**Who it is for**
- Survey contractors who map land and measure gamma radiation far from any runway.
- Two people bring it in a van, build it up in the field and service it with hand tools.
- The product is a fixed-wing survey drone that takes off and lands vertically.

**What it must do**
- Carry a 3 kg payload for 900 km in ten hours, cruising at 25 m/s.
- Hover for 4.8 minutes (0.08 h) in all per flight.
- Keep its control link out to 30 km.
- Withstand 4 g in flight and a 3 g landing, at full mass.

**Payload interface**
- Body 120 × 116 × 100 mm, with four M4 threads on a 100 mm square in its underside.
- A 56 mm lens reaches 53 mm below that face and needs a clear view down.
- Supply: 24 V.

**Limits**
- Take-off mass: 35 kg at most, the limit of the operating permit.
- Ready to fly: span up to 4.4 m, length 2.6 m, height 0.8 m.
- Taken apart for the van: no piece longer than 2.2 m.
- Every propeller at least 100 mm above level ground.
- −20 to 45 °C; rain and splashes to IPX4.
- One person can stop all propulsion by hand without reaching across a spinning disc.

**Volume and money**
- 60 aircraft a year.
- Airframe parts, without propulsion and electronics: about €7,000 per aircraft.
- All tooling together: no more than €40,000.
- Processes and suppliers are open.

# The design

**What the brief comes down to**

At 35 kg the aircraft weighs 343 N. Each of four lift rotors must hold 86 N. The design cases are 4 g in flight, 3 g at landing, and ten hours of cruise. Whatever the airframe weighs comes off the fuel.

**Decisions**

1. **Petrol for distance, batteries for hover.** With a lift-to-drag ratio of 12 and a propeller efficiency of 70 %, cruise takes 343 / 12 × 25 / 0.7 = 1.0 kW. Ten hours are 10 kWh, or 50 kg of cells at 200 Wh/kg, more than the whole aircraft may weigh. A bought 55 cc two-stroke of 3.8 kW therefore drives a 508 mm pusher propeller, and the lift batteries serve only the rotors.

2. **Separate lift rotors, no tilting.** Tilting rotors would save idle motors, but put a hinge and an actuator in each lift path. Four fixed 710 mm rotors are driven directly. Ideal power is 810 W each at 86 N; at 73 % efficiency that is 1.1 kW, or 2.7 N m at an estimated 3,900 rpm. The motors are rated at 2.8 N m and peak at 5.5. Each bell runs in two ball bearings.

3. **Two booms carry rotors and tail.** A single tail boom would stand in the pusher's way. Booms 1,320 mm apart leave the propeller free, and their fins join the stabilizer in an H. Rotors on one boom are 880 mm apart, so their discs clear each other by 170 mm. The motors hang below, where rain runs out of them. Each boom's core is a 32 × 30 mm carbon tube. A front rotor at its peak of about 160 N acts 0.38 m ahead of the saddle: 61 N m / 732 mm³ = 83 MPa.

4. **A 3.92 m wing in four panels.** Its 0.95 m² need a lift coefficient of about 0.95 at 25 m/s, so I choose a cambered section, 15 % thick. It stalls at 20.5 m/s; the rotors help again below 23. Stretching it to the permitted 4.4 m would add about 12 % to the root bending. A one-piece wing would not fit the van. The inner panels slide on a carbon joiner and latch to the pod. The outer ones plug in beyond the booms, each held by one M4 screw; this split also keeps the formed outer skins to 1.08 m. I estimate 350 N m at the root at 4 g; the 29.8 × 26 mm joiner has 1,093 mm³, hence 320 MPa against about 650 for wrapped carbon. The outer spar at the split, with only 523 mm³, and the inner spar at its screw hole have yet to be worked out.

5. **Formed skins over a laser-cut skeleton.** Moulded carbon laminate would be lighter, but 24 skins per aircraft, 1,440 a year, mean too many hours of lay-up for €7,000. Injection moulds of this size would exceed the tooling budget. Thermoformed sheet should suit both sums. Wings and booms get 0.8 to 1.0 mm ABS. Pod and stabilizer get 1.0 mm polycarbonate, for the batteries and the heat behind the engine. Each body parts along its middle so that the halves leave their tools. Plywood ribs, frames and stringers hold the shape, and carbon tubes take the wing's bending.

6. **Heavy things round the lift centre.** The 8.2 litre tank lies under the wing, close to the midpoint of the rotors, so that burning fuel hardly moves the balance. Payload and packs sit ahead of it, the engine behind. Two bulkheads shut off the tank bay, which drains and airs overboard.

7. **Legs long enough for the pusher.** The thrust line at 378 mm leaves 124 mm under the propeller. At 3 g the rear pair takes about 64 % of 1,030 N, or 330 N a leg. Across a leg splayed 31° that is 170 N, over 0.31 m: 53 N m / 230 mm³ = 230 MPa in a flat carbon tube. One leg landing first could take double, 460 MPa; this case and the screw's hole still need a sum. A plug keeps the lock screw from crushing it.

8. **Control surfaces that survive the cold.** An ABS aileron has 780 mm between its outer hinges. Over 40 °C it shrinks by 780 × 70·10⁻⁶ × 40 = 2.2 mm against its carbon-sparred wing. One hinge locates each surface; the others float by 2.5 mm a side. ABS of 90·10⁻⁶, also common, would shrink by 2.8 mm and could bind, so the sheet must be chosen by this value or the float widened. With a hinge-moment coefficient of 0.4, the elevator needs 0.9 N m at 40 m/s. Its servo gives 2 N m at a ratio of 1:1.

9. **Supply and stopping.** Hover takes 5,400 W / 44.4 V = 122 A from two 14 Ah packs in series. Covered bus bars feed each wing through a 175 A fuse. A belt-driven starter-alternator feeds the system rail. The autopilot has a battery tap of its own, so a servo fault does not reach it. Two stop buttons in series, on the nose and near the engine, cut ignition and lift supply. The one on the nose is 380 mm outside the nearest disc.

10. **Leads and hose.** Tail and rotor leads run inside the booms, with keyed plugs at every field joint. The boom's power socket floats by 0.8 mm, so the bolts, not the plug, locate the boom. Tank-bay leads pass through membrane seals. One unbroken 6 × 4 mm hose feeds the carburettor. The radio's aerial stays inside the plastic pod.

**How the pieces are made**

- Thermoformed and routed: pod, front and rear hatches, wing, boom, tail and control-surface skins. Openings are cut afterwards.
- Laser-cut: 3 mm plywood frames, floors, ribs and stringers; 6 mm firewall; aluminium plates; copper bus bars.
- Sintered PA12: saddles, motor frames, fin blocks, rudders, yokes, wing tips, servo boxes and tank hatch. These are complex and need no tools.
- Milled aluminium: root ribs, boom hard points and slotted sleeves.
- Turned: spar bushes, round sleeves, spigots and clamp discs.
- Rotomoulded HDPE with a 3 mm wall: tank.
- Bought: carbon tubes, engine, motors, rotors, controllers, servos, batteries, autopilot, radio, connectors, latches and fasteners. The aluminium stabilizer spar is sawn from tube.

**Building it up, and getting back in**

1. Bond seam tapes, centre section with tank, forward bay and engine bay into the left pod shell; close the right one.
2. Fit power unit, legs and engine.
3. Thread ribs on the spars, bond them into the lower skins and close the panels.
4. Thread saddle, frames and fin block on each boom tube; close the shells.
5. Add control surfaces, servos, motors and controllers.
6. In the field, slide on and latch the inner wings, plug in the outer wings, then bolt up the joined booms and tail with four M6.
7. With the lift supply's arming plug out and the nose's stop button pressed in, load payload and batteries; fit the blades last, and only then the plug. Release the button after that, from ahead of the nose.

Servos and controllers lift out from outside on slack leads. Fuel pick-up and level probe come out through the tank hatch.

**Check against the brief**

Not yet in the model that follows: stronger lift motors and at least 0.65 kg less dry mass. Both hold up its release.

- Payload 3 kg, its threads and its supply: met. Clear view down: met up to 26° from the vertical, even at the lens's rim. A 54 mm port would cover that rim by 1 mm all round; this one opens 76 mm, so its edge stands (76 − 56) / 2 = 10 mm clear, 20 mm below the lens. A lens that looks wider than that has to be checked against the frame.
- Take-off at 35 kg: met, by limiting fuel.
- 900 km and ten hours: missed. The budget is 29 kg dry with payload, but my estimate with cables is 29.8 kg. That leaves 5.2 kg of fuel; at an estimated 0.55 kg an hour it lasts 9.5 hours, or 850 km. Paint and glue, about 0.35 kg, will cost some more: 4.85 kg last 8.8 hours, or 790 km. Ten hours need 5.5 kg, so at least 5.5 − 4.85 = 0.65 kg must come off, which leaves no reserve: first by a smaller engine, as cruise takes 1.0 of its 3.8 kW; its saving, balance, climb and fuel burn have to be worked out. This is the price of formed skins.
- Cruise at 25 m/s: to be tested.
- Hover 4.8 minutes: missed for want of motor torque. The packs last 14 Ah × 80 % / 122 A = 5.5 minutes, to be tested, above all in the cold; but the motors have little continuous torque in reserve. At 2.7 of 2.8 N m, steady wind can overheat one and bring the aircraft down, so motors of higher continuous torque must replace them, sized by winding temperature in a full hover at 35 kg and 45 °C, in the strongest wind it is to fly in. Their added mass must be saved too.
- Link 30 km: to be tested with the aerial in the pod.
- 4 g and 3 g: to be tested, once the sums still open for spars and legs are done. The upper wing skins stay smooth only to about 3 g. Before release a calculation must show that the wing carries 4 g with them buckled; otherwise it needs more stringers.
- Span 3.92 m, length 2.36 m, height 0.70 m: met.
- Longest piece, the pod with engine and probe, 1.91 m: met.
- Propeller clearance 124 mm: met.
- −20 to 45 °C and IPX4: to be tested.
- Stop within reach: met, at the nose.
- Two people with hand tools: to be tried; the field joints need only latches and hexagon keys, and the payload's four M4 nuts a long 7 mm socket key.
- Parts cost and tooling: not costed. Formed sheet, laser-cut plywood and tool-free nylon fittings serve it, but all parts and tools must be priced against €7,000 and €40,000, and suppliers asked whether they can deliver 60 sets a year.

design.py (build123d, millimetres) builds the pieces and their assembly, and ends with product, the parts list, where each made piece names the folder of its shop programs. Its other words: bodies: what moves as one, the first standing still; joins: how the copies of a body hold; joints: a tree, each at 0 in the pose drawn; loops: pins that close a linkage; couples: gears, screws, belts and cables; cables: drawn only; order: each copy with the way it comes from, and how far; show: about six seconds of the product at work; yearly: how many are made in a year; spec: the ratings, loads, sizes and flows of such a product; drives: what moves each axis; tools: tool points with their payload; balances: it walks, flies, swims or balances. Part 1 of 5:

FILE: design.py
"""VTOL fixed-wing survey drone: four lift rotors under twin booms, a petrol pusher and an H-tail.

The airframe is laid out by stations: x aft from the nose tip, y to starboard, z up from the floor.
"""

import math
from bisect import bisect
from functools import cache

from build123d import *


POD_WALL, HATCH_WALL, BOOM_WALL, WING_WALL, TIP_WALL, SKIN = 1.0, 1.6, 0.8, 0.8, 1.0, 1.0  # the last on stabilizer, control surfaces, and the inner upper and outer lower wing skins
EDGE, FIN_EDGE = 1.3, 1.8  # half the thickness of a trailing edge
GLUE, SNUG, SLACK = 0.1, 0.08, 0.3  # bond line, and what is added to it against the free side of a skin: at a seat, and elsewhere
PAST = 3.5  # how far a shell's room, and the cavity of its tool, run past the parting
DRAFT = 0.03
TAPE_W, TAPE_T, TAPE_BOND, NOSE_LAP = 20, 0.3, 0.05, 9  # glass tape that laps each seam from inside, and how far it reaches behind a leading edge

# Pod: station, half width, keel, crown, height of the shoulder, fullness
POD = [(0, 8, 293, 311, 302, 2.0), (14, 26, 274, 330, 304, 2.0), (50, 52, 250, 361, 311, 2.1), (120, 84, 228, 396, 327, 2.2), (250, 120, 212, 440, 360, 2.3),
       (450, 142, 207, 484, 400, 2.5), (700, 146, 206, 490, 412, 2.5), (1000, 146, 210, 485, 412, 2.5), (1200, 140, 224, 478, 408, 2.4),
       (1400, 118, 256, 458, 396, 2.4), (1610, 76, 304, 438, 378, 2.4)]
NOSE_SEAM, POD_END = 10, POD[-1][0]

# Wing, in its chord plane: side, leading edge, trailing edge, thickness over chord, rise of the tip
WING_ROOT, WING_JOINT, WING_TIP, HALF_SPAN = 160, 720, 1800, 1960
WING = [(0, 916, 1216, 0.15, 0), (WING_JOINT, 916, 1216, 0.15, 0), (830, 944, 1202, 0.15, 0), (920, 960, 1188, 0.15, 0), (1300, 978, 1188, 0.15, 0),
        (1740, 1000, 1188, 0.15, 0), (WING_TIP, 1003, 1185, 0.145, 0), (1870, 1009, 1168, 0.13, 3), (1920, 1017, 1142, 0.115, 8), (1948, 1028, 1116, 0.1, 12),
        (HALF_SPAN, 1042, 1096, 0.08, 14)]
# At 35 kg its 0.95 m2 stall at 20.5 m/s (CL 1.41); the rotors stop at the cruising speed of 25 m/s (CL 0.95), and help again below 23
CAMBER, CAMBER_AT, INCIDENCE = 1 / 3, 0.3, 2  # NACA 5315, a high-lift section: the camber is a third of the thickness, at 30 % of the chord
SPAR_X, SPAR_Z, WING_Z = 1035, 12, 432

# Boom, about its own middle plane: station, half width, keel, crown, widest line, fullness
BOOM_Y, MOTOR_X, MOTOR_Z = 660, (550, 1430), 320
BOOM = [(464, 7, 333, 347, 340, 2.0), (473, 17, 322, 355, 337, 2.0), (496, 32, 307, 364, 330, 2.0), (522, 41, 298, 371, 326, 2.0), (550, 44, 296, 377, 324, 2.0),
        (580, 43, 300, 383, 327, 2.0), (620, 37, 318, 390, 346, 2.1), (690, 28, 342, 400, 370, 2.2), (780, 25, 350, 409, 380, 2.3), (860, 25, 351, 414, 383, 2.3),
        (905, 25, 351, 423, 386, 2.4), (950, 25, 351, 444, 390, 2.6), (1050, 25, 351, 448, 392, 2.6), (1150, 25, 351, 446, 392, 2.6), (1205, 25, 351, 425, 388, 2.4),
        (1250, 26, 349, 419, 382, 2.3), (1300, 29, 341, 415, 372, 2.2), (1360, 37, 318, 414, 346, 2.1), (1400, 43, 300, 414, 327, 2.0), (1430, 44, 296, 414, 324, 2.0),
        (1460, 43, 300, 414, 327, 2.0), (1500, 37, 318, 414, 346, 2.1), (1560, 28, 345, 414, 376, 2.2), (1640, 24, 352, 414, 383, 2.3), (1850, 22, 353, 413, 383, 2.3),
        (1950, 19, 354, 412, 383, 2.2), (2010, 13, 360, 406, 383, 2.1), (2060, 6, 371, 395, 383, 2.0)]
# Fin: height, leading edge, trailing edge, thickness over chord
FIN = [(258, 2105, 2251, 0.06, 0), (268, 2072, 2246, 0.078, 0), (284, 2042, 2240, 0.09, 0), (318, 2003, 2230, 0.1, 0), (350, 1978, 2222, 0.105, 0), (385, 1962, 2217, 0.105, 0),
       (415, 1964, 2216, 0.105, 0), (455, 1982, 2226, 0.108, 0), (545, 2030, 2250, 0.114, 0), (610, 2068, 2267, 0.118, 0), (657, 2102, 2280, 0.116, 0),
       (682, 2136, 2287, 0.095, 0), (696, 2175, 2289, 0.065, 0)]
# Stabilizer, in its chord plane; the end blocks flare into the fins
STAB_Z, STAB_HALF = 497, 590
STAB = [(-700, 2040, 2196, 0.13, 0), (700, 2040, 2196, 0.13, 0)]
STAB_END = [(STAB_HALF, 2040, 2196, 0.13, 0), (615, 2039, 2193, 0.135, 0), (638, 2035, 2184, 0.16, 0), (658, 2026, 2170, 0.22, 0)]
# Root fairing, from inside the pod to the wing's root
FAIRING = [(60, 884, 1262, 0.14, 0), (110, 896, 1248, 0.143, 0), (140, 911, 1224, 0.148, 0), (WING_ROOT, 916, 1216, 0.15, 0)]

WING_AT = Pos(SPAR_X, 0, WING_Z) * Rot(0, INCIDENCE, 0) * Pos(-SPAR_X, 0, 0)
AIR = Rot(0, 0, -90)  # stations to the product's frame: starboard is +x, the nose points to +y


# ---------------------------------------------------------------- flowing shapes
def smooth(rows, s):
    """The row at s, on curves that pass through the given rows and never overshoot them."""
    k = min(max(bisect([r[0] for r in rows], s) - 1, 0), len(rows) - 2)
    rate = lambda i: [(v - u) / (rows[i + 1][0] - rows[i][0]) for u, v in zip(rows[i], rows[i + 1])]
    slope = lambda i: rate(0) if i == 0 else rate(i - 1) if i == len(rows) - 1 else [2 * p * q / (p + q) if p * q > 0 else 0 for p, q in zip(rate(i - 1), rate(i))]
    h = rows[k + 1][0] - rows[k][0]
    t = (s - rows[k][0]) / h
    return [(1 + 2 * t) * (1 - t) ** 2 * a + t * (1 - t) ** 2 * h * p + t * t * (3 - 2 * t) * b + t * t * (t - 1) * h * q for a, b, p, q in zip(rows[k], rows[k + 1], slope(k), slope(k + 1))]


def hull(rows):
    """Half of a body's skin: (station, height, distance from the parting) for t from keel to crown."""
    row = cache(lambda s: smooth(rows, s))

    def skin(s, t):
        _, w, z0, z1, mid, n = row(s)
        up, out = -math.cos(math.pi * t), abs(math.sin(math.pi * t))
        r = (abs(up) ** n + out ** n) ** (-1 / n)
        return s, mid + ((z1 - mid) if up > 0 else (mid - z0)) * r * up * (1 - DRAFT * r * out), w * r * out
    skin.chord = None
    return skin


def foil(rows, camber=0.0, wall=SKIN, edge=EDGE):
    """One side of an aerofoil: (place along the span, station, distance from the chord plane) for t from nose to tail."""
    row = cache(lambda s: smooth(rows, s))

    def skin(s, t):
        _, le, te, thick, _ = row(s)
        u = t * t
        half = 5 * thick * (0.2969 * t - 0.126 * u - 0.3516 * u ** 2 + 0.2843 * u ** 3 - 0.1036 * u ** 4)  # NACA four-digit
        mean = camber * thick * (1 - ((u - CAMBER_AT) / (CAMBER_AT if u < CAMBER_AT else 1 - CAMBER_AT)) ** 2)
        return s, le + (te - le) * u, (te - le) * (half + mean) + edge * u
    skin.chord, skin.wall, skin.lip = lambda s: row(s)[2] - row(s)[1], wall, edge - 0.3  # the sheet gathers to a lip at the edge
    return skin


def under(skin, s, t, depth):
    """The point of the section at s that lies depth under the skin."""
    at, tt = s, min(max(t, 0.004), 0.996)
    for _ in range(5 if depth else 1):
        a = [v - u for u, v in zip(skin(at - 0.25, tt), skin(at + 0.25, tt))]
        b = [v - u for u, v in zip(skin(at, tt - 0.003), skin(at, tt + 0.003))]
        n = (a[1] * b[2] - a[2] * b[1], a[2] * b[0] - a[0] * b[2], a[0] * b[1] - a[1] * b[0])
        p = [c - depth * v / math.hypot(*n) for c, v in zip(skin(at, t), n)]
        at += s - p[0]
    return p[1], p[2]


def contour(skin, s, depth=0.0, slack=(0, 0), count=20):
    """Points of a half section. An aerofoil's room ends short of its tail; slack thickens the bond line at its nose, and behind it."""
    nose, flank = slack
    end = math.sqrt(1 - (depth + (depth > 0) * (skin.lip - skin.wall) + 12 * max(depth + flank - skin.wall, 0)) / skin.chord(s)) if skin.chord else 1
    return [under(skin, s, end * k / count, depth + nose + (flank - nose) * min(max(k - 4, 0) / 3, 1)) for k in range(count + 1)]


def curve(points):
    return Edge.make_spline([Vector(*p) for p in points], parameters=list(range(len(points))))


def lines(*points):
    return [Edge.make_line(a, b) for a, b in zip(points, points[1:])]


def half_section(skin, s, depth, past, place):
    p = contour(skin, s, depth)
    seam = 0 if past else SNUG
    p[0], end = (p[0][0], -0.4 if depth else seam), p[-1][0]
    if skin.chord:
        p[1:] = [(b, max(h, 0.15)) for b, h in p[1:]]
        p[-1] = (end - (0 if depth else 0.6), p[-1][1])
    else:
        p[-1] = (end, p[0][1])
    rim = [p[-1], *[(end, seam)] * bool(skin.chord and not depth), *[(end + 0.1 * past, -past), (p[0][0] - 0.1 * past, -past)] * bool(past), p[0]]
    return Wire([curve([place(s, *q) for q in p]), *lines(*(place(s, *q) for q in rim))])


def half(skin, stations, place, depth=0.0, past=0.0):
    """A half body on its parting plane; with depth, the room inside its shell."""
    return Solid.make_loft([half_section(skin, s, depth, past, place) for s in stations])


def whole_section(one, other, s, depth, place, rise=0.0, slack=(0, 0)):
    thicker = other.wall - one.wall if one.chord else 0
    a, b = contour(one, s, depth, slack), [(x, -h) for x, h in contour(other, s, depth + thicker, slack)]
    a[0] = b[0] = ((a[0][0] + b[0][0]) / 2, 0)
    if not one.chord:
        a[-1] = b[-1] = (a[-1][0], 0)
    else:
        a[1:], b[1:] = [(x, max(h, 0.1)) for x, h in a[1:]], [(x, min(h, -0.1)) for x, h in b[1:]]
    a, b = ([place(s, x, h + rise) for x, h in side] for side in (a, b))
    return Wire([curve(a), *(lines(a[-1], b[-1]) if one.chord else []), curve(b[::-1])])


def whole(one, other, stations, place, depth=0.0, rise=lambda s: 0):
    """Both halves as one solid, depth under the skin."""
    return Solid.make_loft([whole_section(one, other, s, depth, place, rise(s)) for s in stations])


def steps(a, b, count, power=1.0):
    return [a + (b - a) * (k / count) ** power for k in range(count + 1)]


def runs(start, *more):
    """Stations from start on: so many steps to the next place, and so on."""
    stations = [start]
    for count, end in zip(more[::2], more[1::2]):
        stations += steps(stations[-1], end, count)[1:]
    return stations


def close_at_ends(start, end, count):
    near = (end - start) / count / 3
    return [start, *steps(start + near, end - near, count), end]


def along_x(s, b, h):
    return s, h, b


def along_y(s, b, h):
    return b, s, h


def along_z(s, b, h):
    return b, h, s


def along_y_below(s, b, h):
    return b, s, -h


POD_SKIN, BOOM_SKIN, FIN_SKIN, STAB_SKIN = hull(POD), hull(BOOM), foil(FIN, wall=BOOM_WALL, edge=FIN_EDGE), foil(STAB)
WING_TOP, WING_BOTTOM = foil(WING, CAMBER, WING_WALL), foil(WING, -CAMBER, WING_WALL)
INNER_SKINS, OUTER_SKINS = (foil(WING, CAMBER), WING_BOTTOM), (WING_TOP, foil(WING, -CAMBER))  # a panel's upper and lower skin


@cache
def pod_half(room=False, cavity=False):
    """The starboard half of the pod, its room, or the cavity that it is formed in."""
    over = room + 2 * cavity
    return half(POD_SKIN, steps(NOSE_SEAM - 2 * over, POD_END + 4 * over, 64, 1.5), along_x, POD_WALL * room, PAST * bool(over))


@cache
def boom_half(room=False, cavity=False):
    """The starboard half of a boom with its fin."""
    depth, past = BOOM_WALL * room, PAST * (room or cavity)
    boom = runs(BOOM[0][0] + depth, 3, 472, 3, 488, 13, 630, 9, 890, 7, 975, 7, 1150, 7, 1340, 16, 1520, 5, 1660, 9, 2010, 3, BOOM[-1][0] - depth)
    z0, z1 = FIN[0][0] + 1.5 * depth, FIN[-1][0] - 1.5 * depth
    fin = [z0 + (z1 - z0) * (0.3 * k / 30 + 0.35 * (1 - math.cos(math.pi * k / 30))) for k in range(31)]
    return half(BOOM_SKIN, boom, along_x, depth, past).fuse(half(FIN_SKIN, fin, along_z, depth, past + 0.5 * bool(past)))


@cache
def wing_half(outer, top, room=False, cavity=False):
    """The upper or lower half of a starboard wing panel."""
    over = 4 * room + 7 * cavity
    stations = runs(WING_JOINT + 0.5 - over, 2, 740, 13, 1000, 13, 1720, 2, 1780, 2, WING_TIP + over) if outer else [WING_ROOT + 0.5 - over, WING_JOINT + over]
    skin = (OUTER_SKINS if outer else INNER_SKINS)[not top]
    return half(skin, stations, along_y if top else along_y_below, skin.wall * room, PAST * bool(over))


@cache
def stab_half(room=False, cavity=False):
    over = 4 * room + 7 * cavity
    return half(STAB_SKIN, [-STAB_HALF - over, STAB_HALF + over], along_y, SKIN * room, PAST * bool(over))


def wing_body(start, end, depth, count=1):
    return whole(WING_TOP, WING_BOTTOM, steps(start, end, count, 0.7), along_y, depth, lambda s: smooth(WING, s)[4])


def hull_body(skin, start, end, depth, count=4):
    return whole(skin, skin, close_at_ends(start, end, count), along_x, depth)


def pod_layer(start, end, outer, inner, ts):
    """A layer of the pod's wall between two depths, on both sides of the crown or the keel, where ts ends."""
    def section(x):
        a, b = ([under(POD_SKIN, x, t, depth) for t in steps(*ts, 8)] for depth in (outer, inner))
        runs = [[(x, side * y * (k < 8), z) for k, (z, y) in enumerate(run)] for run in (a, b) for side in (1, -1)]
        return Wire([*map(curve, runs), *lines(runs[0][0], runs[2][0]), *lines(runs[1][0], runs[3][0])])
    return Solid.make_loft([section(x) for x in close_at_ends(start, end, round((end - start) / 30))])


def seam_tape(skin, wall, start, end, crown):
    """Laps a hull's two shells along its crown or keel"""
    def section(x):
        edge = solve(lambda t: under(skin, x, t, wall)[1] - TAPE_W / 2, 0.5, int(crown))
        faces = [[under(skin, x, t, wall + TAPE_BOND + depth) for t in steps(edge, int(crown), 4)] for depth in (0, TAPE_T)]
        a, b = ([*((x, y, z) for z, y in run[:-1]), (x, 0, run[-1][0]), *((x, -y, z) for z, y in run[-2::-1])] for run in faces)
        return Wire([curve(a), curve(b), *lines(a[0], b[0]), *lines(a[-1], b[-1])])
    with BuildPart() as tape:
        add(Solid.make_loft([section(x) for x in close_at_ends(start, end, max(round((end - start) / 20), 4))]))
    return tape.part


def nose_tape(top, bottom, stations):
    """Laps an aerofoil's two skins round its leading edge"""
    def section(s):
        ts = steps(0, math.sqrt(NOSE_LAP / top.chord(s)), 6)
        def face(depth):
            above, below = ([under(skin, s, t, skin.wall + TAPE_BOND + depth) for t in ts] for skin in (top, bottom))
            return [*((x, s, h) for x, h in above[:0:-1]), ((above[0][0] + below[0][0]) / 2, s, 0), *((x, s, -h) for x, h in below[1:])]
        a, b = face(0), face(TAPE_T)
        return Wire([curve(a), curve(b), *lines(a[0], b[0]), *lines(a[-1], b[-1])])
    with BuildPart() as tape:
        add(Solid.make_loft([section(s) for s in stations]))
    return tape.part


def solve(f, a, b):
    """Where f changes its sign between a and b."""
    for _ in range(24):
        a, b = ((a + b) / 2, b) if f(a) * f((a + b) / 2) > 0 else (a, (a + b) / 2)
    return a


def spot(skin, x, y, crown=True):
    """A place on a hull's crown or keel, with z along the outward normal."""
    t = solve(lambda t: skin(x, t)[2] - max(abs(y), 1), 0.5, 1 if crown else 0)
    a, b, c = (Vector(along_x(*skin(*q))) for q in ((x, t), (x + 1, t), (x, t + 0.002)))
    n = (c - a).cross(b - a)
    n = Vector(n.X, n.Y * ((y > 0) - (y < 0)), n.Z) * (1 if (n.Z > 0) == crown else -1)
    return Plane((x, y, a.Z), x_dir=Vector(0, 1, 0).cross(n), z_dir=n).location


def height(skin, s, x, depth=0.0):
    """A section's distance from the parting at x."""
    return under(skin, s, solve(lambda t: under(skin, s, t, depth)[0] - x, 0, 1), depth)[1]


def block(x0, x1, y0, y1, z0, z1):
    return Solid.make_box(x1 - x0, y1 - y0, z1 - z0, Plane((x0, y0, z0)))


def rod(at, d, z0, z1):
    """A cylinder on the z axis of a place."""
    return Solid.make_cylinder(d / 2, z1 - z0, Plane(at * Pos(0, 0, z0)))


def window(plane, x, y, length, width, corner, turn=0):
    """A rounded opening on a plane, as the router cuts it from the side that the plane faces."""
    with BuildSketch() as opening:
        with Locations(Pos(x, y) * Rot(0, 0, 90 + turn)):
            Circle(width / 2) if length == width == 2 * corner else RectangleRounded(width, length, corner)
    return plane, opening.sketch.face()


def cutter(plane, outline):
    return Solid.extrude(plane * outline, plane.z_dir * 250)


def shell(outer, room, windows=(), holes=()):
    """A formed skin: its body less its room, its routed windows and its drilled holes (place, diameter, depth)."""
    with BuildPart() as skin:
        add(outer)
        add(room, mode=Mode.SUBTRACT)
        if windows or holes:
            add([*(cutter(*w) for w in windows), *(rod(at, d, -deep, deep) for at, d, deep in holes)], mode=Mode.SUBTRACT)
    return skin.part


def mirrored(piece, about=Plane.XZ):
    with BuildPart() as other:
        add(piece)
        mirror(about=about, mode=Mode.REPLACE)
    return other.part


def section_face(one, other, s, depth, slack=(0, 0)):
    """A whole section as a flat face: stations along x for an aerofoil, heights along y for a hull."""
    return Face(whole_section(one, other, s, depth, (lambda s, b, h: (b, h, 0)) if one.chord else (lambda s, b, h: (h, b, 0)), 0, slack))


def plate(outline, thickness):
    with BuildPart() as flat:
        extrude(outline, thickness, dir=(0, 0, 1))
    return flat.part


# ---------------------------------------------------------------- sizes of the structure and its equipment
SIDES = {"left": -1, "right": 1}
UP, DOWN, AFT, FORE = Rot(0, 0, 0), Rot(180, 0, 0), Rot(0, 90, 0), Rot(0, -90, 0)  # z turned that way
OUT = {-1: Rot(90, 0, 0), 1: Rot(-90, 0, 0)}
STANDING, HANGING = (Align.CENTER, Align.CENTER, Align.MIN), (Align.CENTER, Align.CENTER, Align.MAX)
FIT = 2 * GLUE  # a bonded seat is this much wider than what sits in it

# Pod
PLY, RIB, FIREWALL = 3, 3, 6
FRAME_X = {"Nose frame": 170, "Tank frame": 818, "Front spar frame": 1008, "Rear spar frame": 1059, "Gear frame": 1246}  # front faces
FLOOR_Z, REAR_FLOOR_Z = 263, 346  # undersides
NOSE_WINDOW, SPAR_WINDOW = (322, 80, 72), (448, 128, 36)  # lightening windows in the frames: level and half axes; level, width and height
FLOOR_WINDOWS = [(305, 0, 104, 130), (700, -67, 76, 50), (700, 36, 64, 100)]  # round the lens and under the avionics: station, side, length, width
BULKHEADS, SEAL_OPENING = ("Tank frame", "Gear frame"), (200, 50, 12, 413)  # they shut the tank bay off; width, height, corner and level of their cable seals
HATCH = {"front": (500, 600, 144, 25), "tank": (1152, 160, 116, 20), "rear": (1410, 220, 96, 20)}  # middle, length, width, corner
SIDE_SCREWS = {"front": [(x, y) for x in (405, 570) for y in (-58, 58)], "tank": [(x, y) for x in (1093, 1213) for y in (-43, 43)],
               "rear": [(1410, -34), (1410, 34)]}  # white like the hatch
HATCH_SCREWS = {"front": [(214, 0), (680, 0), (760, -58), (760, 58), *SIDE_SCREWS["front"]], "tank": SIDE_SCREWS["tank"], "rear": [(1314, 0), (1502, 0), *SIDE_SCREWS["rear"]]}
HATCH_GAP, LEDGE, SILL, SILL_FLANGE, HATCH_LEVEL = 0.6, 10, 6.5, 2.5, 384
SEAL, SEAL_GAP, LINER, LINER_GAP = 5, 3.5, 8, 6  # foam tape, free and fitted: under a hatch, and round the tank, which swells 2 % in petrol
CROWN = (0.6, 1)
PROBE_Z, PROBE_D, PROBE_OUT = 302, 8, 70
ANTENNA_X, FILLER_X = 1106, 1190
ARMING, ARMING_D, KILL, RANGEFINDER = (765, -118), 30, (1562, -24), (630, 32)
NOSE_KILL = (110, 70)  # a second stop button, reached from ahead of the nose, 380 outside the nearest disc
DRAINS = [(700, 16, 4), (832, 18, 10), (1228, 18, 10), (1262, 16, 4)]  # station, side, diameter; the large ones also air the tank bay
TANK = (1033.5, 315, 404, 196, 118)  # middle station and height, length, width, depth: 8.2 litres
TANK_CORNER, TANK_END, TANK_WALL, NECK_D, NECK_TOP, FILLER_D = 30, 18, 3, 40, 487, 30
BUNG_X, BUNG_D, FEED_Y, SUMP = 1122, 30, 6, (70, 22)  # the bung comes out through the tank hatch with pick-up and level probe; the sump under it
CRADLE_X, CRADLE, TANK_PAD = (882, 1192), (24, 136, 3), (12, 80, 40)  # the tank's beds, and the foam at its ends before it is squeezed
FILLER_HOLE, CLUNK, HOSE_D, HOSE_BORE = 46, (12, 24), 6, 4  # the hatch's hole round the neck; the weighted filter at the hose's end
TANK_TOP, CLUNK_Z = TANK[1] + TANK[4] / 2, TANK[1] - TANK[4] / 2 - SUMP[1] + TANK_WALL
# Legs: station, splay, length, place of the lock screw from the foot
LEGS = {"Front": (480, 44, 340, 310), "Rear": (1270, 31, 385, 333)}
LOCK_FACE = {"Front": -1, "Rear": 1}  # the screw enters a leg's lower or its upper face
LEG_W, LEG_T, FOOT_Y, FOOT_R, YOKE_W = 30, 8, 261, 7, 42
LEG_WALL, LEG_FLANGE, LEG_PLUG, YOKE_T = 1.5, 2, 30, 5  # a leg is a flat tube; its plug's flange, and how far the plug runs on below the lock screw; a yoke's web and flange
LEG_NUT = (7, 3.2)  # across the flats, height
# Payload bay, batteries and electrics
PAYLOAD_X, PAYLOAD_HOLES, DAMPER_GRID, LENS_D, TRAY = 305, 100, (140, 80), 56, 2
DAMPER, ISOLATOR = (15, 1.5, 4, 10), (20, 2, 6, 18)  # diameter and height, end plates, thread, studs
PACK, PACK_X, STRAP_X = (185, 75, 65), 490, (430, 545)
BUFFER, BUFFER_X, STRAP_W, STRAP_T = (36, 106, 44), 610, 20, 1.2
PAD = (170, 3, 55)  # foam between the two packs, so that they can swell
HEATER, BUFFER_HEATER = (180, 150, 1.5), (30, 100, 1.5)  # mats under the lift packs and the system battery
PACK_Y, PACK_Z = (PACK[1] + PAD[1]) / 2, FLOOR_Z + PLY + HEATER[2]
STRAP_Y = PACK_Y + PACK[1] / 2 + 2.5
PACK_SOCKETS, PACK_SENSOR, BUFFER_SOCKETS, SOCKET_DEPTH = [(72, -12), (72, 12)], (82, 0), [(-8, 20), (8, 20)], 4
BUFFER_TAP, BUFFER_SENSOR = [(-8, 38), (8, 38)], (8, -30)  # the avionics' own pair of sockets, and the thermistor's
BOARD, BOARD_AT, BOARD_HOLES, STANDOFF, OUTPUT_AT, OUTPUT_PITCH = (110, 80, 1.6), (700, -67), (100, 70), 12, (32, 56), 7.2
BOARD_PLUGS = {"SERVOS A": (19, 69), "SERVOS B": (81, 74.5), "BATTERY": (14, 14), "AUX": (74, 5), "AUTOPILOT A": (48, 22.4), "AUTOPILOT B": (74, 22.4), "RADIO": (48, 29.2),
               "PULSES": (50.65, 36.1), "STOP IGN": (86, 17), "NOSE IGN": (100, 35.2), "IGNITION": (96, 17),
               "STOP LIFT": (20, 26), "NOSE LIFT": (10, 26), "CONTACTOR": (8.45, 46)}  # pin 1, from the front starboard corner
BUS_X, BAR, BAR_PITCH, STUD_PITCH, BUS_BASE, BUS_WALL = 786, (15, 100, 3), 26, 27, 10, 12
BUS_POSTS, FUSE, FUSE_AT = (-40, 40), (48, 24, 22), (88, 345)  # the cover's screws; each wing's fuse, on the tank frame
UNITS = {"Autopilot": (700, 5, FLOOR_Z, (84, 44, 30)), "Radio modem": (700, 65, FLOOR_Z, (80, 52, 22)),
         "Lift contactor": (588, -96, FLOOR_Z, (90, 28, 30)), "System fuse": (618, 66, FLOOR_Z, (40, 18, 18)), "Avionics fuse": (616, 90, FLOOR_Z, (28, 14, 16)),
         "Ignition box": (1470, 0, REAR_FLOOR_Z, (60, 44, 26))}
# The power unit hangs in the belly with its fins outside, ahead of the pusher. Their 0.05 m2 shed its 33 W with a rise of 15 K in flight and 30 K on the ground
POWER_UNIT, POWER_SINK, POWER_FINS, POWER_SCREWS = (90, 70, 40), (122, 84, 3), (15, 96, 1, 18, 8, 4.6), (111, 64)  # case; base; the fins' count, length, thickness, height in the middle and at the sides, and pitch
POWER_X, KEEL_SLOPE, WELL, WELL_RAMP, WELL_LAP, WELL_DECK = 1400, 11, (200, 88, 14), 42, 10, 4  # the well: length, width, depth; its ramps, its lap on the skin, its deck
POWER_AT = Pos(POWER_X, 0, smooth(POD, POWER_X)[2]) * Rot(0, -KEEL_SLOPE, 0) * Pos(0, 0, WELL[2])
GASKET, GASKET_GAP = (4, 3), 2  # foam tape round the case: width and free thickness; the depth of its groove
LUG_OUT, LUG_T = 6, 3
LOCK_NUTS = {4: (7, 3.2, 5), 5: (8, 4.7, 6.2), 6: (10, 5.2, 7)}  # across the flats, hexagon, height
WASHERS = {4: (4.3, 9, 0.8), 6: (6.4, 12, 1.6)}  # bore, outside, thickness

# Wing structure
JOINER, INNER_SPAR, REAR_SPAR, OUTER_SPAR, TIP_SPAR = (29.8, 1.9), (33, 1.5), (10, 0.9), (21.8, 1.8), (18, 1)  # carbon tubes, diameter and wall: the two that slide are ground
STRINGER_X, STRINGER_H = (1022, 1050, 1077, 1104), 7  # under the upper skins
JOINER_HALF, OUTER_SPAR_Y, TIP_SPAR_Y, BUSH = 420, (470, 1160), (1100, 1570), 40
LOCK_Y = OUTER_SPAR_Y[0] + BUSH / 2  # the outer panel's lock screw, where its spar is hardly bent
REAR_SPAR_X, REAR_Z, PIN_D, PIN_L = 1150, 8, 8, 60
LIFT_PLUG, PLUG = (46, 20, 16), (36, 16, 14)  # bodies of the field connectors: lift power, and signals
DUCTS = [(977, 11, LIFT_PLUG), (1095, REAR_Z, PLUG)]  # cable ways ahead of and behind the spar
LEAD_WAY_AT, COMPASS = (1064, 8), (30, 20, 12)  # the leads' way through the outer ribs; a compass on the last one
ROOT_RIB_T = 6
ROOT_RIB_Y, INNER_RIB_Y = WING_ROOT + 0.5 + ROOT_RIB_T, (300, 440, 580, WING_JOINT)  # outboard faces
OUTER_RIB_Y = (WING_JOINT + 0.5 + RIB, 752, 840, 930, 1040, 1155, 1295, 1430, 1565, 1733)
HARD_Y, HARD_T, BOLT_X, BOLT_Z, LUG_R = BOOM_Y - 8, 12, (950, 1135), -21, 8  # two lugs hang from the wing into the boom, and are bolted from the side
HARD_LIGHTENING, ROOT_LIGHTENING = [(949, 9, 18), (1132, 10, 14)], [(942, 7, 16), (1064, 13, 16), (1129, 9, 14)]  # station, height, diameter
FOOT_Z, SADDLE_T = -11, 16  # the saddle's top, and its cheek beside a lug
HARD_WINDOW, BOLT_TRAVEL, BOLT_ROOM = (988, 14, 50, 28), 1, 14  # the leads' way through the hard point; how far the rear bolt may lie off its station; holes for the bolts' heads
FLOAT, EAR, SEAT_WALL, PLUG_LEAD_IN = 0.8, 3, 1.6, 1  # the boom's socket floats so far each way, hung by two ears in its seat
BOOM_PLUG = (HARD_WINDOW[0], HARD_Y + HARD_T / 2 + FLOAT + LIFT_PLUG[1] / 2)

# Root latches
LATCH_X, LATCH_SCREWS, KEEPER_SCREWS = 1060, (13, 55), (-9, -25)  # screws, from the wing's root

# Control surfaces share one section
NOSE_R, FLAP, TAIL_T, COVE = 7, 46, 1.25, 8  # nose radius, hinge to trailing edge, half thickness there, hinge to fixed skin
END_GAP, HINGE_W, LUG_W, LUG_H, HINGE_PIN = 2, 16, 4, 5.5, 2
PIVOT_D, EYE_BUSH_D = HINGE_PIN + 0.05, 3.5  # lugs and horns are bushed: a surface has 0.6 degrees of play
END_PLAY, FREE_PLAY = 0.3, 2.5  # a side: one hinge locates each surface, and the others let it shrink in the cold
CLEVIS_W, CLEVIS_PIN, CLIP = 6, (3.5, 0.8, 7.3), (1.5, 4, 0.4)  # the pin's head across and high, and its shank; groove, outside and thickness of its DIN 6799 clip
SIGNAL_PLUG, SIGNAL_AT = (7, 4.5, 9), (21, 39.5)  # a servo's plug, and its back, about the servo's output
AILERON_X, AILERON_Z, AILERON_Y, AILERON_DROOP = 1188 - FLAP, 5.8, (930, 1730), 7  # the droop follows the camber
ELEVATOR_X, ELEVATOR_HALF = 2196 - FLAP, 568
RUDDER_X, RUDDER_Z, SWEEP, RUDDER_HINGES = 2168, (412, 660), 15, (14, 238)
AILERON_L, ELEVATOR_L = AILERON_Y[1] - AILERON_Y[0] - 2 * END_GAP, 2 * (ELEVATOR_HALF - END_GAP)
AILERON_HINGES, ELEVATOR_HINGES = steps(-(AILERON_L - HINGE_W) / 2, (AILERON_L - HINGE_W) / 2, 2), steps(-(ELEVATOR_L - HINGE_W) / 2, (ELEVATOR_L - HINGE_W) / 2, 3)
AILERON_LINK, ELEVATOR_LINK, RUDDER_LINK = 975, 220, 119
ARM, HORN_T, REACH, THROTTLE_REACH, CLEVIS = 22, 2.5, 47, 75, 17  # servo arm and horn; servo axis to hinge; clevis from its pin
BOX_X, BOX_Y, BOX_Z = (-18, 36), (-10, 42), (-8.8, 7.5)  # the servo box, about the servo's output
COVER_SCREWS = [(x, y) for x in (-13.5, 31.5) for y in (-5.5, 37.5)]
SERVO_LIFT = {"aileron": 2.3, "elevator": 3.2, "rudder": 4.7, "throttle": -6.8}  # servo axis off the hinge's plane

# Inside the tail and the booms
STAB_SPAR, STAB_SPAR_X, STAB_SPAR_HALF, STAB_PIN_X, STAB_PLUG_X, STAB_RIB_Y, STAB_LOCK_Y = (12, 0.9), 2072, 640, 2135, 2105, (-380, -130, 130, 380), 625
SPIGOT_D, SPIGOT_L, SPIGOT_IN = 10, 70, 8
FORMER_X, TAIL_COLLAR_X, TAIL_SLEEVE_X, TAIL_WALL = (800, 1620), 1870, 2022, 1.5  # the fin block grips the tube from the first station on, and lines the boom to the second
FIN_POST = [(1978, 364), (2000, 364), (2082, 487), (2082, 509), (2040, 509), (1978, 400)]  # its way up the fin, seen from the side
FIN_DRAIN, FIN_DRAIN_D = (2150, 262, 14), 4  # station, height and lean of a hole in the foot of each fin, for the rain that comes in under the rudder
CREASE = 0.8  # and how much further it stands off the shells where they are formed round the crease between boom and fin
BOOM_TUBE, BOOM_TUBE_L, COLLAR_D = (32, 1), 1330, 38  # carries motors and tail; diameter and wall
BOOM_TUBE_AT = Pos(600, 0, 367) * Rot(0, -0.7, 0) * AFT
MOTOR_PLATE, MOTOR_CIRCLE, PLATE_GRID, LEAD_HOLE = (112, 56, 4), 40, (92, 24), (0, 21)
ESC_BODY, ESC_SINK, ESC_FINS, ESC_HOLES = (50, 25, 11), (66, 32, 3), 8, 59  # a speed controller: what is inside the boom, and its finned base outside
ESC_PLUG, MOTOR_PLUG, PLUG_SUNK = (-8, 8, 22), (-18.5, 11), 7  # in its top: place, length and width of the supply's plug; place and diameter of the motor's
MOTOR_LEAD = 7  # three phases of 3.3 mm2 (12 AWG, PTFE) in one sleeve
ESC_SEATS = [(92, 332.5, 18), (92, 334, 20)]  # under the ramp of each nacelle, in the rotor's inflow: from the motor's axis, height, slope
ESC_DECK = [(-30, 30), (42, 19)]  # the deck over a controller, blunt at the shells: its ends and their half widths

# On the booms
BOOM_SCREWS = [(1392, 10), (1420, 10)]  # station, outboard
MOTOR_D, MOTOR_H, ROTOR_D, ROTOR_PITCH, HUB_T, ROTOR_CIRCLE, CLAMP_D, CLAMP_T, PILOT = 80, 38, 710, 234, 9, 23, 34, 2.5, 10
ROTORS = {"front left": (0, -1, -1, 34), "front right": (0, 1, 1, 68), "rear left": (1, -1, 1, 3), "rear right": (1, 1, -1, 5)}  # row, side, hand, angle

# Engine bay
THRUST_Z, ISOLATOR_GRID, ENGINE_GRID, ENGINE_PLATE, LEAD_WAY = 378, (92, 42), 60, 5, 40
ENGINE_X = POD_END + ISOLATOR[0] + ENGINE_PLATE  # the engine's mounting face
CASE_END, BELT_X, PROP_SEAT = 105, 115, 168  # from that face
PROP_D, PROP_PITCH, PROP_T, PROP_CIRCLE, PROP_ANGLE, WASHER_D, WASHER_T = 508, 356, 24, 29, 25, 44, 4
# Starter: 80 A at 210 KV give 3.6 N m, or 5.5 at the crank: 24 J over the run-up, where compression and friction take 11
# Alternator: 36 V at the engine's cruising 5000 rpm, and 54 V at 11250 rpm of its own when the engine turns 7500
ALTERNATOR_D, ALTERNATOR_L, ALTERNATOR_UP, ALTERNATOR_HOLES, BRACKET_HOLES, BRACKET_T = 50, 56, 62, 43, (60, 24), 4
TEETH, BELT_PITCH, BELT_W = (30, 20), 5, 15  # HTD 5M, nine teeth in mesh; the belt is drawn smooth
PULLEYS = [round(teeth * BELT_PITCH / math.pi - 1.14, 1) for teeth in TEETH]
BELT_TAKE_UP = 4  # the bracket's slots
SPARK_LEAD, SPARK_PLUG = (-12.6, 365), (9, 12, 24)  # where the spark lead leaves the ignition box; its plug there, which passes the grommet: diameter, depth, length
THROTTLE_AT = (15.6, 21)  # the butterfly's spindle behind the mounting face, and its lever off the middle


def grid(a, b):
    return [(i * a / 2, j * b / 2) for i in (-1, 1) for j in (-1, 1)]


def ring(circle):
    return [Rot(0, 0, 45 + 90 * k) * Pos(circle / 2, 0, 0) for k in range(4)]


def leg_at(which, side):
    """A leg's foot: z runs up the leg, and y out of its upper face on the starboard side."""
    x, splay = LEGS[which][:2]
    return Pos(x, 0, 0) * Rot(0, 0, 90 - 90 * side) * Pos(0, FOOT_Y, FOOT_R) * Rot(splay, 0, 0)


def leg_lock(which, side):
    """A leg's lock screw, driven from outside: into a rear leg from the pod's flank, into a front one from under its belly."""
    face = LOCK_FACE[which]
    return leg_at(which, side) * Pos(0, face * (LEG_T / 2 + 8), LEGS[which][3]) * OUT[face]


def fuse_at(side):
    return Plane((FRAME_X["Tank frame"], side * FUSE_AT[0], FUSE_AT[1]), x_dir=(0, side, 0), z_dir=(-1, 0, 0)).location


def lugs(size):
    """A unit's two screws."""
    return [(k * (size[0] / 2 + LUG_OUT), k * size[1] / 4) for k in (-1, 1)]


def esc_at(row):
    """A speed controller's seat: z into the boom, x up the ramp toward the wing."""
    away, z, slope = ESC_SEATS[row]
    return Pos(MOTOR_X[row], 0, z) * Rot(0, 0, 180 * row) * Pos(away, 0, 0) * Rot(0, -slope, 0)


def tube_z(x):
    """Height of the boom tube's axis."""
    start, along = BOOM_TUBE_AT.position, Plane(BOOM_TUBE_AT).z_dir
    return start.Z + (x - start.X) * along.Z / along.X


def on_tube(d, x0, x1):
    return rod(BOOM_TUBE_AT, d, x0 - BOOM_TUBE_AT.position.X, x1 - BOOM_TUBE_AT.position.X)


def latch_at(side):
    """The latch's seat on the wing's root, on the wing's upper skin; x points outboard."""
    z0, z1 = height(WING_TOP, 400, LATCH_X - 1), height(WING_TOP, 400, LATCH_X + 1)
    return Plane((LATCH_X, side * WING_ROOT, (z0 + z1) / 2), x_dir=(0, side, 0), z_dir=(z0 - z1, 0, 2)).location


def servo_at(hinge, kind):
    return hinge * Pos(-(THROTTLE_REACH if kind == "throttle" else REACH), 0, SERVO_LIFT[kind])


def servo_window(plane, hinge, kind, hand):
    """The opening that a servo box fills."""
    seat = plane.location.inverse() * servo_at(hinge, kind) * Pos(sum(BOX_X) / 2, hand * sum(BOX_Y) / 2, 0)
    way = Plane(seat).x_dir
    return window(plane, seat.position.X, seat.position.Y, BOX_X[1] - BOX_X[0] + 0.4, BOX_Y[1] - BOX_Y[0] + 0.4, 4.2, math.degrees(math.atan2(way.Y, way.X)))


RUDDER_AT = Plane((RUDDER_X, 0, RUDDER_Z[0] + END_GAP), x_dir=(math.cos(math.radians(SWEEP)), 0, -math.sin(math.radians(SWEEP))), z_dir=(0, -1, 0)).location
SIDE_VIEW = Plane((0, -5, 0), x_dir=(1, 0, 0), z_dir=(0, 1, 0))  # from starboard: its y points down
TOP_VIEW, BOTTOM_VIEW = Plane.XY.offset(-5), Plane((0, 0, 5), x_dir=(1, 0, 0), z_dir=(0, 0, -1))
ENGINE_AT = Plane((ENGINE_X, 0, THRUST_Z), x_dir=(0, 1, 0), z_dir=(1, 0, 0)).location  # z aft along the crank, y up
THROTTLE_HINGE = Plane((ENGINE_X + THROTTLE_AT[0], THROTTLE_AT[1], THRUST_Z), x_dir=(0, 0, 1), z_dir=(1, 0, 0)).location


def from_side(x, z, length, width, corner, turn=0):
    return window(SIDE_VIEW, x, -z, length, width, corner, turn)


def in_air(x, z):
    """Station and height of a point of the wing's section."""
    p = (WING_AT * Pos(x, 0, z)).position
    return p.X, p.Z


# ---------------------------------------------------------------- pod
def pod_windows():
    """What is routed out of the starboard pod shell; the port one is its mirror image."""
    above, below = Plane.XY.offset(HATCH_LEVEL), lambda z: Plane((0, 0, z), x_dir=(1, 0, 0), z_dir=(0, 0, -1))
    cuts = [from_side(*in_air(SPAR_X, SPAR_Z), 30.6, 30.6, 15.3), *(from_side(*in_air(x, z), size[0] + 4, size[1] + 6, 10) for x, z, size in DUCTS)]
    lock = lambda which, m: (leg_lock(which, 1) * Pos(0, 0, m)).position
    key = {which: lock(which, solve(lambda m: spot(POD_SKIN, LEGS[which][0], lock(which, m).Y, False).position.Z + POD_WALL / 2 - lock(which, m).Z, 0, 30 if which == "Front" else 50)) for which in LEGS}
    cuts.append(from_side(LEGS["Rear"][0], key["Rear"].Z, 10, 16, 4.2))  # for the rear leg's lock screw
    cuts += [window(above, x, 0, length, width, corner) for x, length, width, corner in HATCH.values()]
    cuts.append(window(below(FLOOR_Z - 20), PAYLOAD_X, 0, PORT_D + 6, PORT_D + 6, PORT_D / 2 + 3))  # camera port
    for x, splay, _, _ in LEGS.values():
        lean, wide = math.tan(math.radians(splay)), (LEG_T / 2 + 1) / math.cos(math.radians(splay))
        line = lambda z, off: FOOT_Y + off - (z - FOOT_R) * lean
        ys = [line(solve(lambda z: height(POD_SKIN, x + dx, z, depth) - line(z, off), smooth(POD, x + dx)[2] + 2.5, 340), off)
              for off in (-wide, wide) for depth in (0, POD_WALL) for dx in (-LEG_W / 2, LEG_W / 2)]
        cuts.append(window(below(245 if splay > 40 else 310), x, -(min(ys) + max(ys)) / 2, LEG_W + 4, max(ys) - min(ys) + 2, 4.2))
    cuts.append(window(below(245), LEGS["Front"][0], -key["Front"].Y, 10, 16, 4.2))  # for the front leg's lock screw
    return [*cuts, well_outline()]


def well_outline(grow=0):
    """The belly's opening for the power unit"""
    return window(Plane((0, 0, 310), x_dir=(1, 0, 0), z_dir=(0, 0, -1)), POWER_X, 0, WELL[0] + 2 * grow, WELL[1] + 2 * grow, 10 + grow)


def pod_holes(side):
    """Drilled holes of a pod shell, as they lie on the starboard one."""
    drains = [(spot(POD_SKIN, x, y, crown=False), d, 5) for x, y, d in DRAINS]
    if side < 0:
        return [(spot(POD_SKIN, ARMING[0], -ARMING[1]), ARMING_D + FIT, 6), (spot(POD_SKIN, KILL[0], -KILL[1]), 12.2, 5), *drains]
    return [(spot(POD_SKIN, *RANGEFINDER, crown=False), 18.2, 5), (spot(POD_SKIN, *NOSE_KILL), 12.2, 5), *drains]


@cache
def pod_wall():
    with BuildPart() as wall:
        add(pod_half())
        add([cutter(*w) for w in pod_windows()], mode=Mode.SUBTRACT)
        add(pod_half(True), mode=Mode.SUBTRACT)
    return wall.part


def pod_shell(side):
    with BuildPart() as wall:
        add(pod_wall())
        add([rod(at, d, -deep, deep) for at, d, deep in pod_holes(side)], mode=Mode.SUBTRACT)
    return wall.part


def make_pod_shell_right():
    return pod_shell(1)


def make_pod_shell_left():
    return mirrored(pod_shell(-1))


def hatch_outline(which, grow=-HATCH_GAP):
    x, length, width, corner = HATCH[which]
    return window(Plane.XY.offset(HATCH_LEVEL), x, 0, length + 2 * grow, width + 2 * grow, corner + grow)


def hatch_holes(which):
    return [(spot(POD_SKIN, x, y), 4.5, 4) for x, y in HATCH_SCREWS[which]]


def hatch_windows(which):
    """The tank hatch carries the satellite antenna, and the filler neck stands out through it."""
    return [window(Plane.XY.offset(HATCH_LEVEL), x, 0, d, d, d / 2) for x, d in ((ANTENNA_X, 16.2), (FILLER_X, FILLER_HOLE))] * (which == "tank")


def hatch(which):
    x, length = HATCH[which][:2]
    with BuildPart() as lid:
        add(pod_layer(x - length / 2 - 5, x + length / 2 + 5, 0, HATCH_WALL, CROWN))
        add(cutter(*hatch_outline(which)), mode=Mode.INTERSECT)
        add([*(cutter(*w) for w in hatch_windows(which)), *(rod(at, d, -deep, deep) for at, d, deep in hatch_holes(which))], mode=Mode.SUBTRACT)
    return lid.part


def make_front_hatch():
    return hatch("front")


def make_tank_hatch():
    return hatch("tank")


def make_rear_hatch():
    return hatch("rear")


BOSS_DOWN = 1.9  # top of a boss, under the outside of the hatch


def sill(which, start, end, deep=SILL):
    """The ledge that a hatch rests on, bonded under the rim of its opening, with bosses for the inserts"""
    top, screws = POD_WALL + GLUE + SNUG, [(x, y) for x, y in HATCH_SCREWS[which] if start < x < end]
    plane, opening = hatch_outline(which, -LEDGE)
    with BuildSketch() as clear:
        add(opening)
        for x, y in screws:
            with Locations((x, y)):
                Rectangle(18, 200, mode=Mode.SUBTRACT) if x == 680 else Circle(11, mode=Mode.SUBTRACT)
    with BuildPart() as ledge:
        add(pod_layer(start, end, top, top + deep, CROWN))
        add(cutter(*hatch_outline(which, LEDGE)), mode=Mode.INTERSECT)
        add([cutter(plane, face) for face in clear.sketch.faces()], mode=Mode.SUBTRACT)
        add(pod_layer(start - 3, end + 3, 0, HATCH_WALL + SEAL_GAP, CROWN) & cutter(*hatch_outline(which, 0.3)), mode=Mode.SUBTRACT)
        if which == "front":  # the long sill has a Z section
            add(pod_layer(start - 3, end + 3, top + SILL_FLANGE, top + deep + 2, CROWN) - cutter(*hatch_outline(which, 0.3 + SILL_FLANGE)), mode=Mode.SUBTRACT)
        for x, y in screws:
            at = spot(POD_SKIN, x, y)
            add(rod(at, 11, -13, -BOSS_DOWN))
            add([rod(at, 5, -BOSS_DOWN - 6, 0), rod(at, 4.4, -14, 0)], mode=Mode.SUBTRACT)
    return ledge.part


def hatch_seal(which):
    """Foam tape on a sill, as thick as it is before sill and hatch squeeze it"""
    x, length = HATCH[which][:2]
    top = HATCH_WALL - (SEAL - SEAL_GAP) / 2
    with BuildPart() as tape:
        add(pod_layer(x - length / 2 - 5, x + length / 2 + 5, top, top + SEAL, CROWN))
        add(cutter(*hatch_outline(which, -1)), mode=Mode.INTERSECT)
        add(cutter(*hatch_outline(which, -7)), mode=Mode.SUBTRACT)
    return tape.part


def make_front_hatch_seal():
    return hatch_seal("front")


def make_tank_hatch_seal():
    return hatch_seal("tank")


def make_rear_hatch_seal():
    return hatch_seal("rear")


def make_front_sill():
    return sill("front", 185, 500)


def make_middle_sill():
    return sill("front", 500 + FIT, 815)


def make_tank_sill():
    return sill("tank", FRAME_X["Rear spar frame"] + PLY + GLUE, FRAME_X["Gear frame"] - 1, 8)

def make_rear_sill():
    return sill("rear", 1285, 1535)


POD_TAPES = {"Front keel tape": (30, 253, False), "Rear keel tape": (357, POWER_X - WELL[0] / 2 - WELL_LAP - 2, False), "Firewall keel tape": (POWER_X + WELL[0] / 2 + WELL_LAP + 2, 1602, False),
             "Front crown tape": (30, 187, True), "Middle crown tape": (812, 1062, True), "Rear crown tape": (1532, 1602, True)}


def pod_tape(name):
    return seam_tape(POD_SKIN, POD_WALL, *POD_TAPES[name])


def make_front_keel_tape():
    return pod_tape("Front keel tape")


def make_rear_keel_tape():
    return pod_tape("Rear keel tape")


def make_firewall_keel_tape():
    return pod_tape("Firewall keel tape")


def make_front_crown_tape():
    return pod_tape("Front crown tape")


def make_middle_crown_tape():
    return pod_tape("Middle crown tape")


def make_rear_crown_tape():
    return pod_tape("Rear crown tape")


def make_nose_cone():
    with BuildPart() as cone:
        add(hull_body(POD_SKIN, 0, NOSE_SEAM - GLUE, 0))
        add(hull_body(POD_SKIN, NOSE_SEAM - 2, 26, POD_WALL + GLUE + SNUG / 2, 8))  # spigot
        add(hull_body(POD_SKIN, NOSE_SEAM, 28, POD_WALL + 2, 6) - rod(Pos(0, 0, PROBE_Z) * AFT, PROBE_D + 6, 0, 30), mode=Mode.SUBTRACT)  # hollow round the probe's boss
        add(rod(Pos(0, 0, PROBE_Z) * AFT, PROBE_D + FIT, -1, 30), mode=Mode.SUBTRACT)
    return cone.part


PORT_Z, PORT_D = 220, 76  # seat of the camera window, and the opening under it, 10 wider all round than the lens


def make_window_frame():
    with BuildPart() as frame:
        add(hull_body(POD_SKIN, PAYLOAD_X - 56, PAYLOAD_X + 56, POD_WALL + GLUE, 6))
        add(rod(Pos(PAYLOAD_X, 0, 0), PORT_D + 22, 200, PORT_Z + 4), mode=Mode.INTERSECT)
        add([rod(Pos(PAYLOAD_X, 0, 0), PORT_D, 200, 230), rod(Pos(PAYLOAD_X, 0, 0), PORT_D + 7, PORT_Z, 230)], mode=Mode.SUBTRACT)
    return frame.part


def gasket_outline(spare=0.0):
    with BuildSketch() as outline:
        RectangleRounded(*(v + 3 + 2 * (GASKET[0] + spare) for v in POWER_UNIT[:2]), 3 + GASKET[0] + spare)
        RectangleRounded(*(v + 3 - 2 * spare for v in POWER_UNIT[:2]), 3 - spare, mode=Mode.SUBTRACT)
    return outline.sketch


def make_power_unit_gasket():
    """As thick as it is before the unit squeezes it"""
    return plate(gasket_outline(), GASKET[1])


def make_power_unit_well():
    """Laps both shells round their opening; a ramp leads the air to the fins, and another away from them"""
    def ramped(top, half):
        flat, drop = POWER_SINK[0] / 2 + 1 + top / 4, 2 * WELL[2]
        with BuildSketch(Plane.XZ) as side:
            Polygon((-flat, top), (-flat - 2 * WELL_RAMP, top - drop), (flat + 2 * WELL_RAMP, top - drop), (flat, top), align=None)
        return POWER_AT * Pos(0, -half, 0) * Solid.extrude(side.sketch.face(), (0, 2 * half, 0))
    x0, x1, inset, half = POWER_X - WELL[0] / 2 - WELL_LAP - 5, POWER_X + WELL[0] / 2 + WELL_LAP + 5, POD_WALL + GLUE + SNUG, WELL[1] / 2 - 1
    screws, hollow, tray = [POWER_AT * Pos(*at, 0) for at in grid(*POWER_SCREWS)], ramped(0, half), ramped(WELL_DECK, half + 2)
    with BuildPart() as well:
        add(hull_body(POD_SKIN, x0, x1, inset, 8))
        add(cutter(*well_outline(WELL_LAP)), mode=Mode.INTERSECT)
        add(hull_body(POD_SKIN, x0 - 3, x1 + 3, inset + 2, 8) - tray, mode=Mode.SUBTRACT)
        add([rod(at, 11, 1, 11) for at in screws])
        add([hollow, *(rod(at, d, -1, deep) for at in screws for d, deep in ((5, 6), (4.4, 9.5)))], mode=Mode.SUBTRACT)
        with BuildSketch(Plane(POWER_AT)):
            RectangleRounded(POWER_UNIT[0] + 0.8, POWER_UNIT[1] + 0.8, 2)
        extrude(amount=WELL_DECK + 1, mode=Mode.SUBTRACT)
        with BuildSketch(Plane(POWER_AT)):
            add(gasket_outline(0.2))
        extrude(amount=GASKET_GAP, mode=Mode.SUBTRACT)
    return well.part


# Leads through the bulkheads: side, height, diameter. The first run the whole length of the tank bay, the others end in it
LANE_Z, HIGH_Z, HOSE_WAY = 398, 426, (44, 426, HOSE_D)
LONG_LANES = {"servos A": (-30, LANE_Z, 4), "servos B": (-36, LANE_Z, 4), "aux": (-42, LANE_Z, 3), "power data": (-48, LANE_Z, 3), "ignition": (-54, LANE_Z, 3), "engine speed": (-60, LANE_Z, 2.5),
              "ignition stop": (-66, LANE_Z, 3), "lift stop": (-24, LANE_Z, 3), "throttle": (-72, LANE_Z, 2.5), "system minus": (26, LANE_Z, 5), "system plus": (34, LANE_Z, 5),
              "payload": (42, LANE_Z, 4), "heater": (48, LANE_Z, 3), "thermistor": (30, LANE_Z + 8, 2.5)}
SHORT_LANES = {"antenna": (56, LANE_Z, 3), "fuel level": (62, LANE_Z, 2.5), "elevator": (48, HIGH_Z, 2.5), **{lead: (side * y, z, d) for name, side in SIDES.items() for lead, y, z, d in (
    (f"{name} plus", 9, HIGH_Z, 6), (f"{name} minus", 18, HIGH_Z, 6), (f"front {name}", 30, HIGH_Z, 2.5), (f"rear {name}", 36, HIGH_Z, 2.5), (f"{name} rudder", 42, HIGH_Z, 2.5),
    (f"{name} aileron", 82, LANE_Z, 2.5), (f"{name} compass", 88, LANE_Z, 2.5))}}


def pod_section(x, thickness):
    """What fits inside the pod over that thickness."""
    with BuildSketch() as section:
        add(section_face(POD_SKIN, POD_SKIN, x + thickness * (x > 800), POD_WALL + GLUE))
    return section.sketch


def round_tank(gap):
    with BuildSketch() as outline:
        RectangleRounded(TANK[3] + 2 * gap, TANK[4] + 2 * gap, TANK_CORNER + gap)
    return outline.sketch


def make_tank_liner():
    """Foam tape in a spar frame, as thick as it is before the tank squeezes it"""
    with BuildSketch() as outline:
        add(round_tank(LINER_GAP))
        add(round_tank(LINER_GAP - LINER), mode=Mode.SUBTRACT)
    return plate(outline.sketch, LINER)


CRADLE_TOP = TANK[1] - TANK[4] / 2 - LINER_GAP


def make_cradle_liner():
    return rounded_box((*CRADLE[:2], LINER), 0.5)


def cradle(x):
    """A wide bed under one end of the tank, on a web that is bonded into the belly and lets fuel run by"""
    with BuildPart() as part:
        with Locations((x, 0, CRADLE_TOP)):
            Box(*CRADLE, align=HANGING)
            Box(5, CRADLE[1], 50, align=HANGING)
        add(hull_body(POD_SKIN, x - CRADLE[0], x + CRADLE[0], POD_WALL + GLUE, 2), mode=Mode.INTERSECT)
        add(block(x - 3, x + 3, -26, 26, 200, smooth(POD, x)[2] + 12), mode=Mode.SUBTRACT)
    return part.part


def make_front_cradle():
    return cradle(CRADLE_X[0])


def make_rear_cradle():
    return cradle(CRADLE_X[1])


def make_tank_pad():
    return rounded_box(TANK_PAD, 0.5, -TANK_PAD[2] / 2)


def pod_frame(name):
    """A ring frame round the tank, or one of the two bulkheads at its ends, which are filleted all round with fuel-proof epoxy"""
    x = FRAME_X[name] + PLY * (FRAME_X[name] > 800)
    keel, crown = smooth(POD, x)[2:4]
    with BuildSketch() as outline:
        add(pod_section(FRAME_X[name], PLY))
        with Locations((0, (keel + crown) / 2)):
            Rectangle(300, crown - keel - 2 * (POD_WALL + (0.6 if name in BULKHEADS else 1.5)), mode=Mode.INTERSECT)  # flats over the seam tapes
        if name in BULKHEADS:
            with Locations((0, SEAL_OPENING[3])):
                RectangleRounded(*SEAL_OPENING[:3], mode=Mode.SUBTRACT)
        else:
            with Locations((0, keel + POD_WALL)):
                Circle(6, mode=Mode.SUBTRACT)  # lets water run to the drain of its own bay
        if name == "Tank frame":
            with Locations(*(tuple((fuse_at(side) * Pos(*lug, 0)).position)[1:] for side in (-1, 1) for lug in lugs(FUSE))):
                Circle(1.7, mode=Mode.SUBTRACT)
        elif name == "Nose frame":
            with Locations((0, NOSE_WINDOW[0])):
                Ellipse(*NOSE_WINDOW[1:], mode=Mode.SUBTRACT)
        elif "spar" in name:
            with Locations((0, TANK[1])):
                add(round_tank(LINER_GAP), mode=Mode.SUBTRACT)
            with Locations((-62, LANE_Z), (62, LANE_Z)):
                SlotOverall(100, 18, mode=Mode.SUBTRACT)
            with Locations((0, SPAR_WINDOW[0])):
                SlotOverall(*SPAR_WINDOW[1:], mode=Mode.SUBTRACT)
    return plate(outline.sketch, PLY)


def make_nose_frame():
    return pod_frame("Nose frame")


def make_tank_frame():
    return pod_frame("Tank frame")


def make_front_spar_frame():
    return pod_frame("Front spar frame")


def make_rear_spar_frame():
    return pod_frame("Rear spar frame")


def make_gear_frame():
    return pod_frame("Gear frame")


FIREWALL_WAYS = [(0, 420), (-14, 364), (14, 364)]  # grommets for alternator leads, ignition leads and fuel hose


def make_firewall():
    with BuildSketch() as outline:
        add(pod_section(POD_END - FIREWALL, FIREWALL))
        with Locations(*((y, THRUST_Z + z) for y, z in grid(*ISOLATOR_GRID))):
            Circle(3.3, mode=Mode.SUBTRACT)
        with Locations(*FIREWALL_WAYS):
            Circle(7, mode=Mode.SUBTRACT)
    return plate(outline.sketch, FIREWALL)


def unit_screws(name):
    x, y, _, size = UNITS[name]
    return [(x + dx, y + dy) for dx, dy in lugs(size)]


def unit_holes(z):
    return [at for name in UNITS if UNITS[name][2] == z for at in unit_screws(name)]


def floor_outline(start, end, z):
    edge = [(x, min(height(POD_SKIN, x, z + up, POD_WALL + GLUE) for up in (0, PLY)), 0) for x in steps(start, end, 14)]
    other = [(x, -y, 0) for x, y, _ in edge]
    return Face(Wire([curve(edge), curve(other), *lines(edge[0], other[0]), *lines(edge[-1], other[-1])]))


def make_floor():
    """Carries payload, batteries and avionics"""
    with BuildSketch() as outline:
        add(floor_outline(FRAME_X["Nose frame"] + PLY, FRAME_X["Tank frame"], FLOOR_Z))
        for x, y, length, width in FLOOR_WINDOWS:
            with Locations((x, y)):
                RectangleRounded(length, width, 20, mode=Mode.SUBTRACT)
        with Locations((PAYLOAD_X, 0)), Locations(*grid(*DAMPER_GRID)):
            Circle(2.25, mode=Mode.SUBTRACT)
        with Locations(*((x, k * STRAP_Y) for x in STRAP_X for k in (-1, 1))):
            SlotOverall(STRAP_W + 6, 5.4, mode=Mode.SUBTRACT)
        with Locations(*((BUFFER_X + k * (BUFFER[0] / 2 + 0.6), 0) for k in (-1, 1))):
            SlotOverall(STRAP_W + 6, 4, rotation=90, mode=Mode.SUBTRACT)
        with Locations(*unit_holes(FLOOR_Z), *((BOARD_AT[0] + x, BOARD_AT[1] + y) for x, y in grid(*BOARD_HOLES))):
            Circle(1.7, mode=Mode.SUBTRACT)
        with Locations((RANGEFINDER[0] + 15, RANGEFINDER[1] - 6)):
            SlotOverall(40, 20, rotation=90, mode=Mode.SUBTRACT)  # for a finger on the rangefinder's plug
    return plate(outline.sketch, PLY)


def make_strap_guide():
    """A trough under the floor: a strap pushed down one slot comes up the other"""
    with BuildPart() as guide:
        for wall, mode in ((1.8, Mode.ADD), (0, Mode.SUBTRACT)):
            with BuildSketch(Plane.YZ):
                SlotOverall(2 * (STRAP_Y + 2.7 + wall), 2 * (6 + wall))
            extrude(amount=STRAP_W / 2 + 1 + wall, both=True, mode=mode)
        split(bisect_by=Plane.XY.offset(-GLUE), keep=Keep.BOTTOM)
    return guide.part


def make_rear_floor():
    with BuildSketch() as outline:
        add(floor_outline(FRAME_X["Gear frame"] + PLY, POD_END - FIREWALL, REAR_FLOOR_Z))
        with Locations(*unit_holes(REAR_FLOOR_Z)):
            Circle(1.7, mode=Mode.SUBTRACT)
        with Locations((1370, -72), (1370, 72)):
            SlotOverall(120, 40, mode=Mode.SUBTRACT)
        with Locations((POWER_X - 17, 0)):
            RectangleRounded(80, 80, 6, mode=Mode.SUBTRACT)  # over the power unit's sockets
    return plate(outline.sketch, PLY)
